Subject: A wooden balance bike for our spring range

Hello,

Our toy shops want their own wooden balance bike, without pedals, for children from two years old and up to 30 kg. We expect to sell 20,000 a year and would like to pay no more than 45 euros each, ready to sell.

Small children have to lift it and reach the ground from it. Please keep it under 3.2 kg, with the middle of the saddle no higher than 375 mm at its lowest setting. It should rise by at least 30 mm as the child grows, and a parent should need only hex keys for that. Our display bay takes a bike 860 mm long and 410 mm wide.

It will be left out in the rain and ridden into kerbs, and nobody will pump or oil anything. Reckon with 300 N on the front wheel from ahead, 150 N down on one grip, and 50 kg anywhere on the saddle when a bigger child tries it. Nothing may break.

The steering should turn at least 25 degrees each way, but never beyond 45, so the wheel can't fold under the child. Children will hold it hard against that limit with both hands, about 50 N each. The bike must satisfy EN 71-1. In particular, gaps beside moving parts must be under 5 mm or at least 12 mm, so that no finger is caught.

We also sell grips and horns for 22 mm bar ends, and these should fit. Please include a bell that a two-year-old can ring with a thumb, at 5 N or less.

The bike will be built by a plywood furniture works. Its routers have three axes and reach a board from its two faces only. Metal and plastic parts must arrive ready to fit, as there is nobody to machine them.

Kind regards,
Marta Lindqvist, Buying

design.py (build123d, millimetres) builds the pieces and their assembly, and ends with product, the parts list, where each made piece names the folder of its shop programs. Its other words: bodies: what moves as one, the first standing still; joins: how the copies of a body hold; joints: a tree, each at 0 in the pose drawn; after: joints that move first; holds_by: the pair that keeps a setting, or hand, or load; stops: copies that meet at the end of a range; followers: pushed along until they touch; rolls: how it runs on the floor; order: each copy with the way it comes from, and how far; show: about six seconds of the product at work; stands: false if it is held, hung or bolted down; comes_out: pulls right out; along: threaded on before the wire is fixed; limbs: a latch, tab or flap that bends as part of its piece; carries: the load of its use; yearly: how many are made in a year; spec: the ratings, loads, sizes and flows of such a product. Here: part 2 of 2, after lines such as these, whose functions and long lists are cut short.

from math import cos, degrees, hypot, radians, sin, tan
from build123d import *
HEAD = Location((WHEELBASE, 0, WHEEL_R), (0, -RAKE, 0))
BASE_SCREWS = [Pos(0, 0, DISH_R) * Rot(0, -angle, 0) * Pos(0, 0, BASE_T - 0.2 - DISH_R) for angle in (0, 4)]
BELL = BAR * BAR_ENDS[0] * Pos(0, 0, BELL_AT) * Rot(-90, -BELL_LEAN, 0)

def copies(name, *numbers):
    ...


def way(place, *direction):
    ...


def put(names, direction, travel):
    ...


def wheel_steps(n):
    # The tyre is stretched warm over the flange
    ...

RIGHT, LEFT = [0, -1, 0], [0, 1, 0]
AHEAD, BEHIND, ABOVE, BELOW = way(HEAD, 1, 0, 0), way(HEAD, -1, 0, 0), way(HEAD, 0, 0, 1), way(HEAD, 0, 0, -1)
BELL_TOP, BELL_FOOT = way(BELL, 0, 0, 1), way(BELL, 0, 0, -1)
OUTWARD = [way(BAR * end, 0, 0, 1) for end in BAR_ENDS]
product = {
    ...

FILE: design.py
    "order": [
        {"group": "nose", "steps": [
            {"put": ["Head tube-1"]}, put("Head tab-1", BEHIND, 10), put("Finger guard-1", ABOVE, 50), put("Finger guard-2", BELOW, 50),
            put("Stop plate-1", ABOVE, 10), put("Stop plate-2", BELOW, 10), put("Steering bush-1", ABOVE, 20), put("Steering bush-2", BELOW, 20)]},
        {"group": "right side", "steps": [{"put": ["Right plate-1"]}, put("Seat packer-1", LEFT, 10), put("Rear spacer-1", LEFT, 10)]},
        {"group": "saddle", "steps": [
            {"put": ["Seat post-1"]}, put("Saddle base-1", [0, 0, 1], 10), *[put(f"Base screw-{n + 1}", way(at, 0, 0, 1), 45) for n, at in enumerate(BASE_SCREWS)],
            put("Saddle pad-1", [0, 0, 1], 20), put("Saddle cover-1", [0, 0, 1], 50), {"put": ["Saddle panel-1"], "path": [[0, 0, -4], [170 * v for v in way(HEAD, -0.1, 0, -1)]]}]},
        {"group": "rear wheel", "steps": wheel_steps(1)},
        {"group": "front wheel", "steps": wheel_steps(2)},
        {"group": "fork", "steps": [
            {"put": ["Fork-1"]}, put(copies("Fork nut", 1, 2, 3, 4), AHEAD, 20), put(copies("Fork screw", 1, 2, 3, 4), BEHIND, 20),
            put(copies("Cross dowel", 1, 2), BEHIND, 20), put("Front spacer-1", LEFT, 10), put("Front spacer-2", RIGHT, 10)]},
        {"group": "striker", "steps": [{"put": ["Bell spring-1"]}, put("Bell hammer-1", way(BELL, 1, 0, 0), 10)]},
        {"group": "bell", "steps": [
            {"put": ["Bell base-1"]}, put("Clamp nut-1", OUTWARD[0], 15), put("Clamp screw-1", BELL_FOOT, 15), put("Bell ring-1", BELL_TOP, 30),
            put("@striker", BELL_TOP, 25), put("Bell dome-1", BELL_TOP, 25), put("Dome screw-1", BELL_TOP, 20)]},
        {"group": "bar", "steps": [{"put": ["Handlebar-1"]}, put("@bell", OUTWARD[0], 160), put("Grip-1", OUTWARD[0], 115), put("Grip-2", OUTWARD[1], 115)]},
        {"put": ["Left plate-1"]}, put("Seat packer-2", RIGHT, 10), put("Rear spacer-2", RIGHT, 10), put("@nose", RIGHT, 20), put("@right side", RIGHT, 20),
        put(copies("Frame nut", 1, 2), LEFT, 20), put(copies("Head bolt", 1, 2), RIGHT, 20),
        put("@saddle", ABOVE, 130), put(copies("Frame nut", 3, 4), LEFT, 20), put(copies("Seat bolt", 1, 2), RIGHT, 70),
        put("@rear wheel", BEHIND, 160), put("Rear axle-1", RIGHT, 110), put("Axle nut-1", RIGHT, 20), put("Axle nut-2", LEFT, 20),
        put("@fork", AHEAD, 30), put("Steering rod-1", ABOVE, 180), put(copies("Stop pin", 1, 2), ABOVE, 160),
        put("@front wheel", BELOW, 160), put("Front axle-1", RIGHT, 110), put("Axle nut-3", LEFT, 20),
        put("@bar", ABOVE, 20), put(copies("Bar screw", 1, 2), ABOVE, 55),
    ],
    "show": [{"move": {"roll": 400}, "seconds": 2}, {"move": {"steer": 26, "roll": 550}, "seconds": 1}, {"move": {"steer": -26, "roll": 750}, "seconds": 1.3},
             {"move": {"steer": 0, "roll": 850}, "seconds": 0.7}, {"move": {"bell": 360}, "seconds": 1.2}],
    "spec": {"size": [780, 370, None], "grams": 2740, "loads": [
        {"on": "Saddle cover-1", "newtons": 490, "way": [0, 0, -1]}, {"on": "Grip-1", "newtons": 150, "way": [0, 0, -1]},
        {"on": "Tyre-2", "newtons": 300, "way": [-1, 0, 0]}, {"joint": "steer", "newton_metres": 14}]},
}
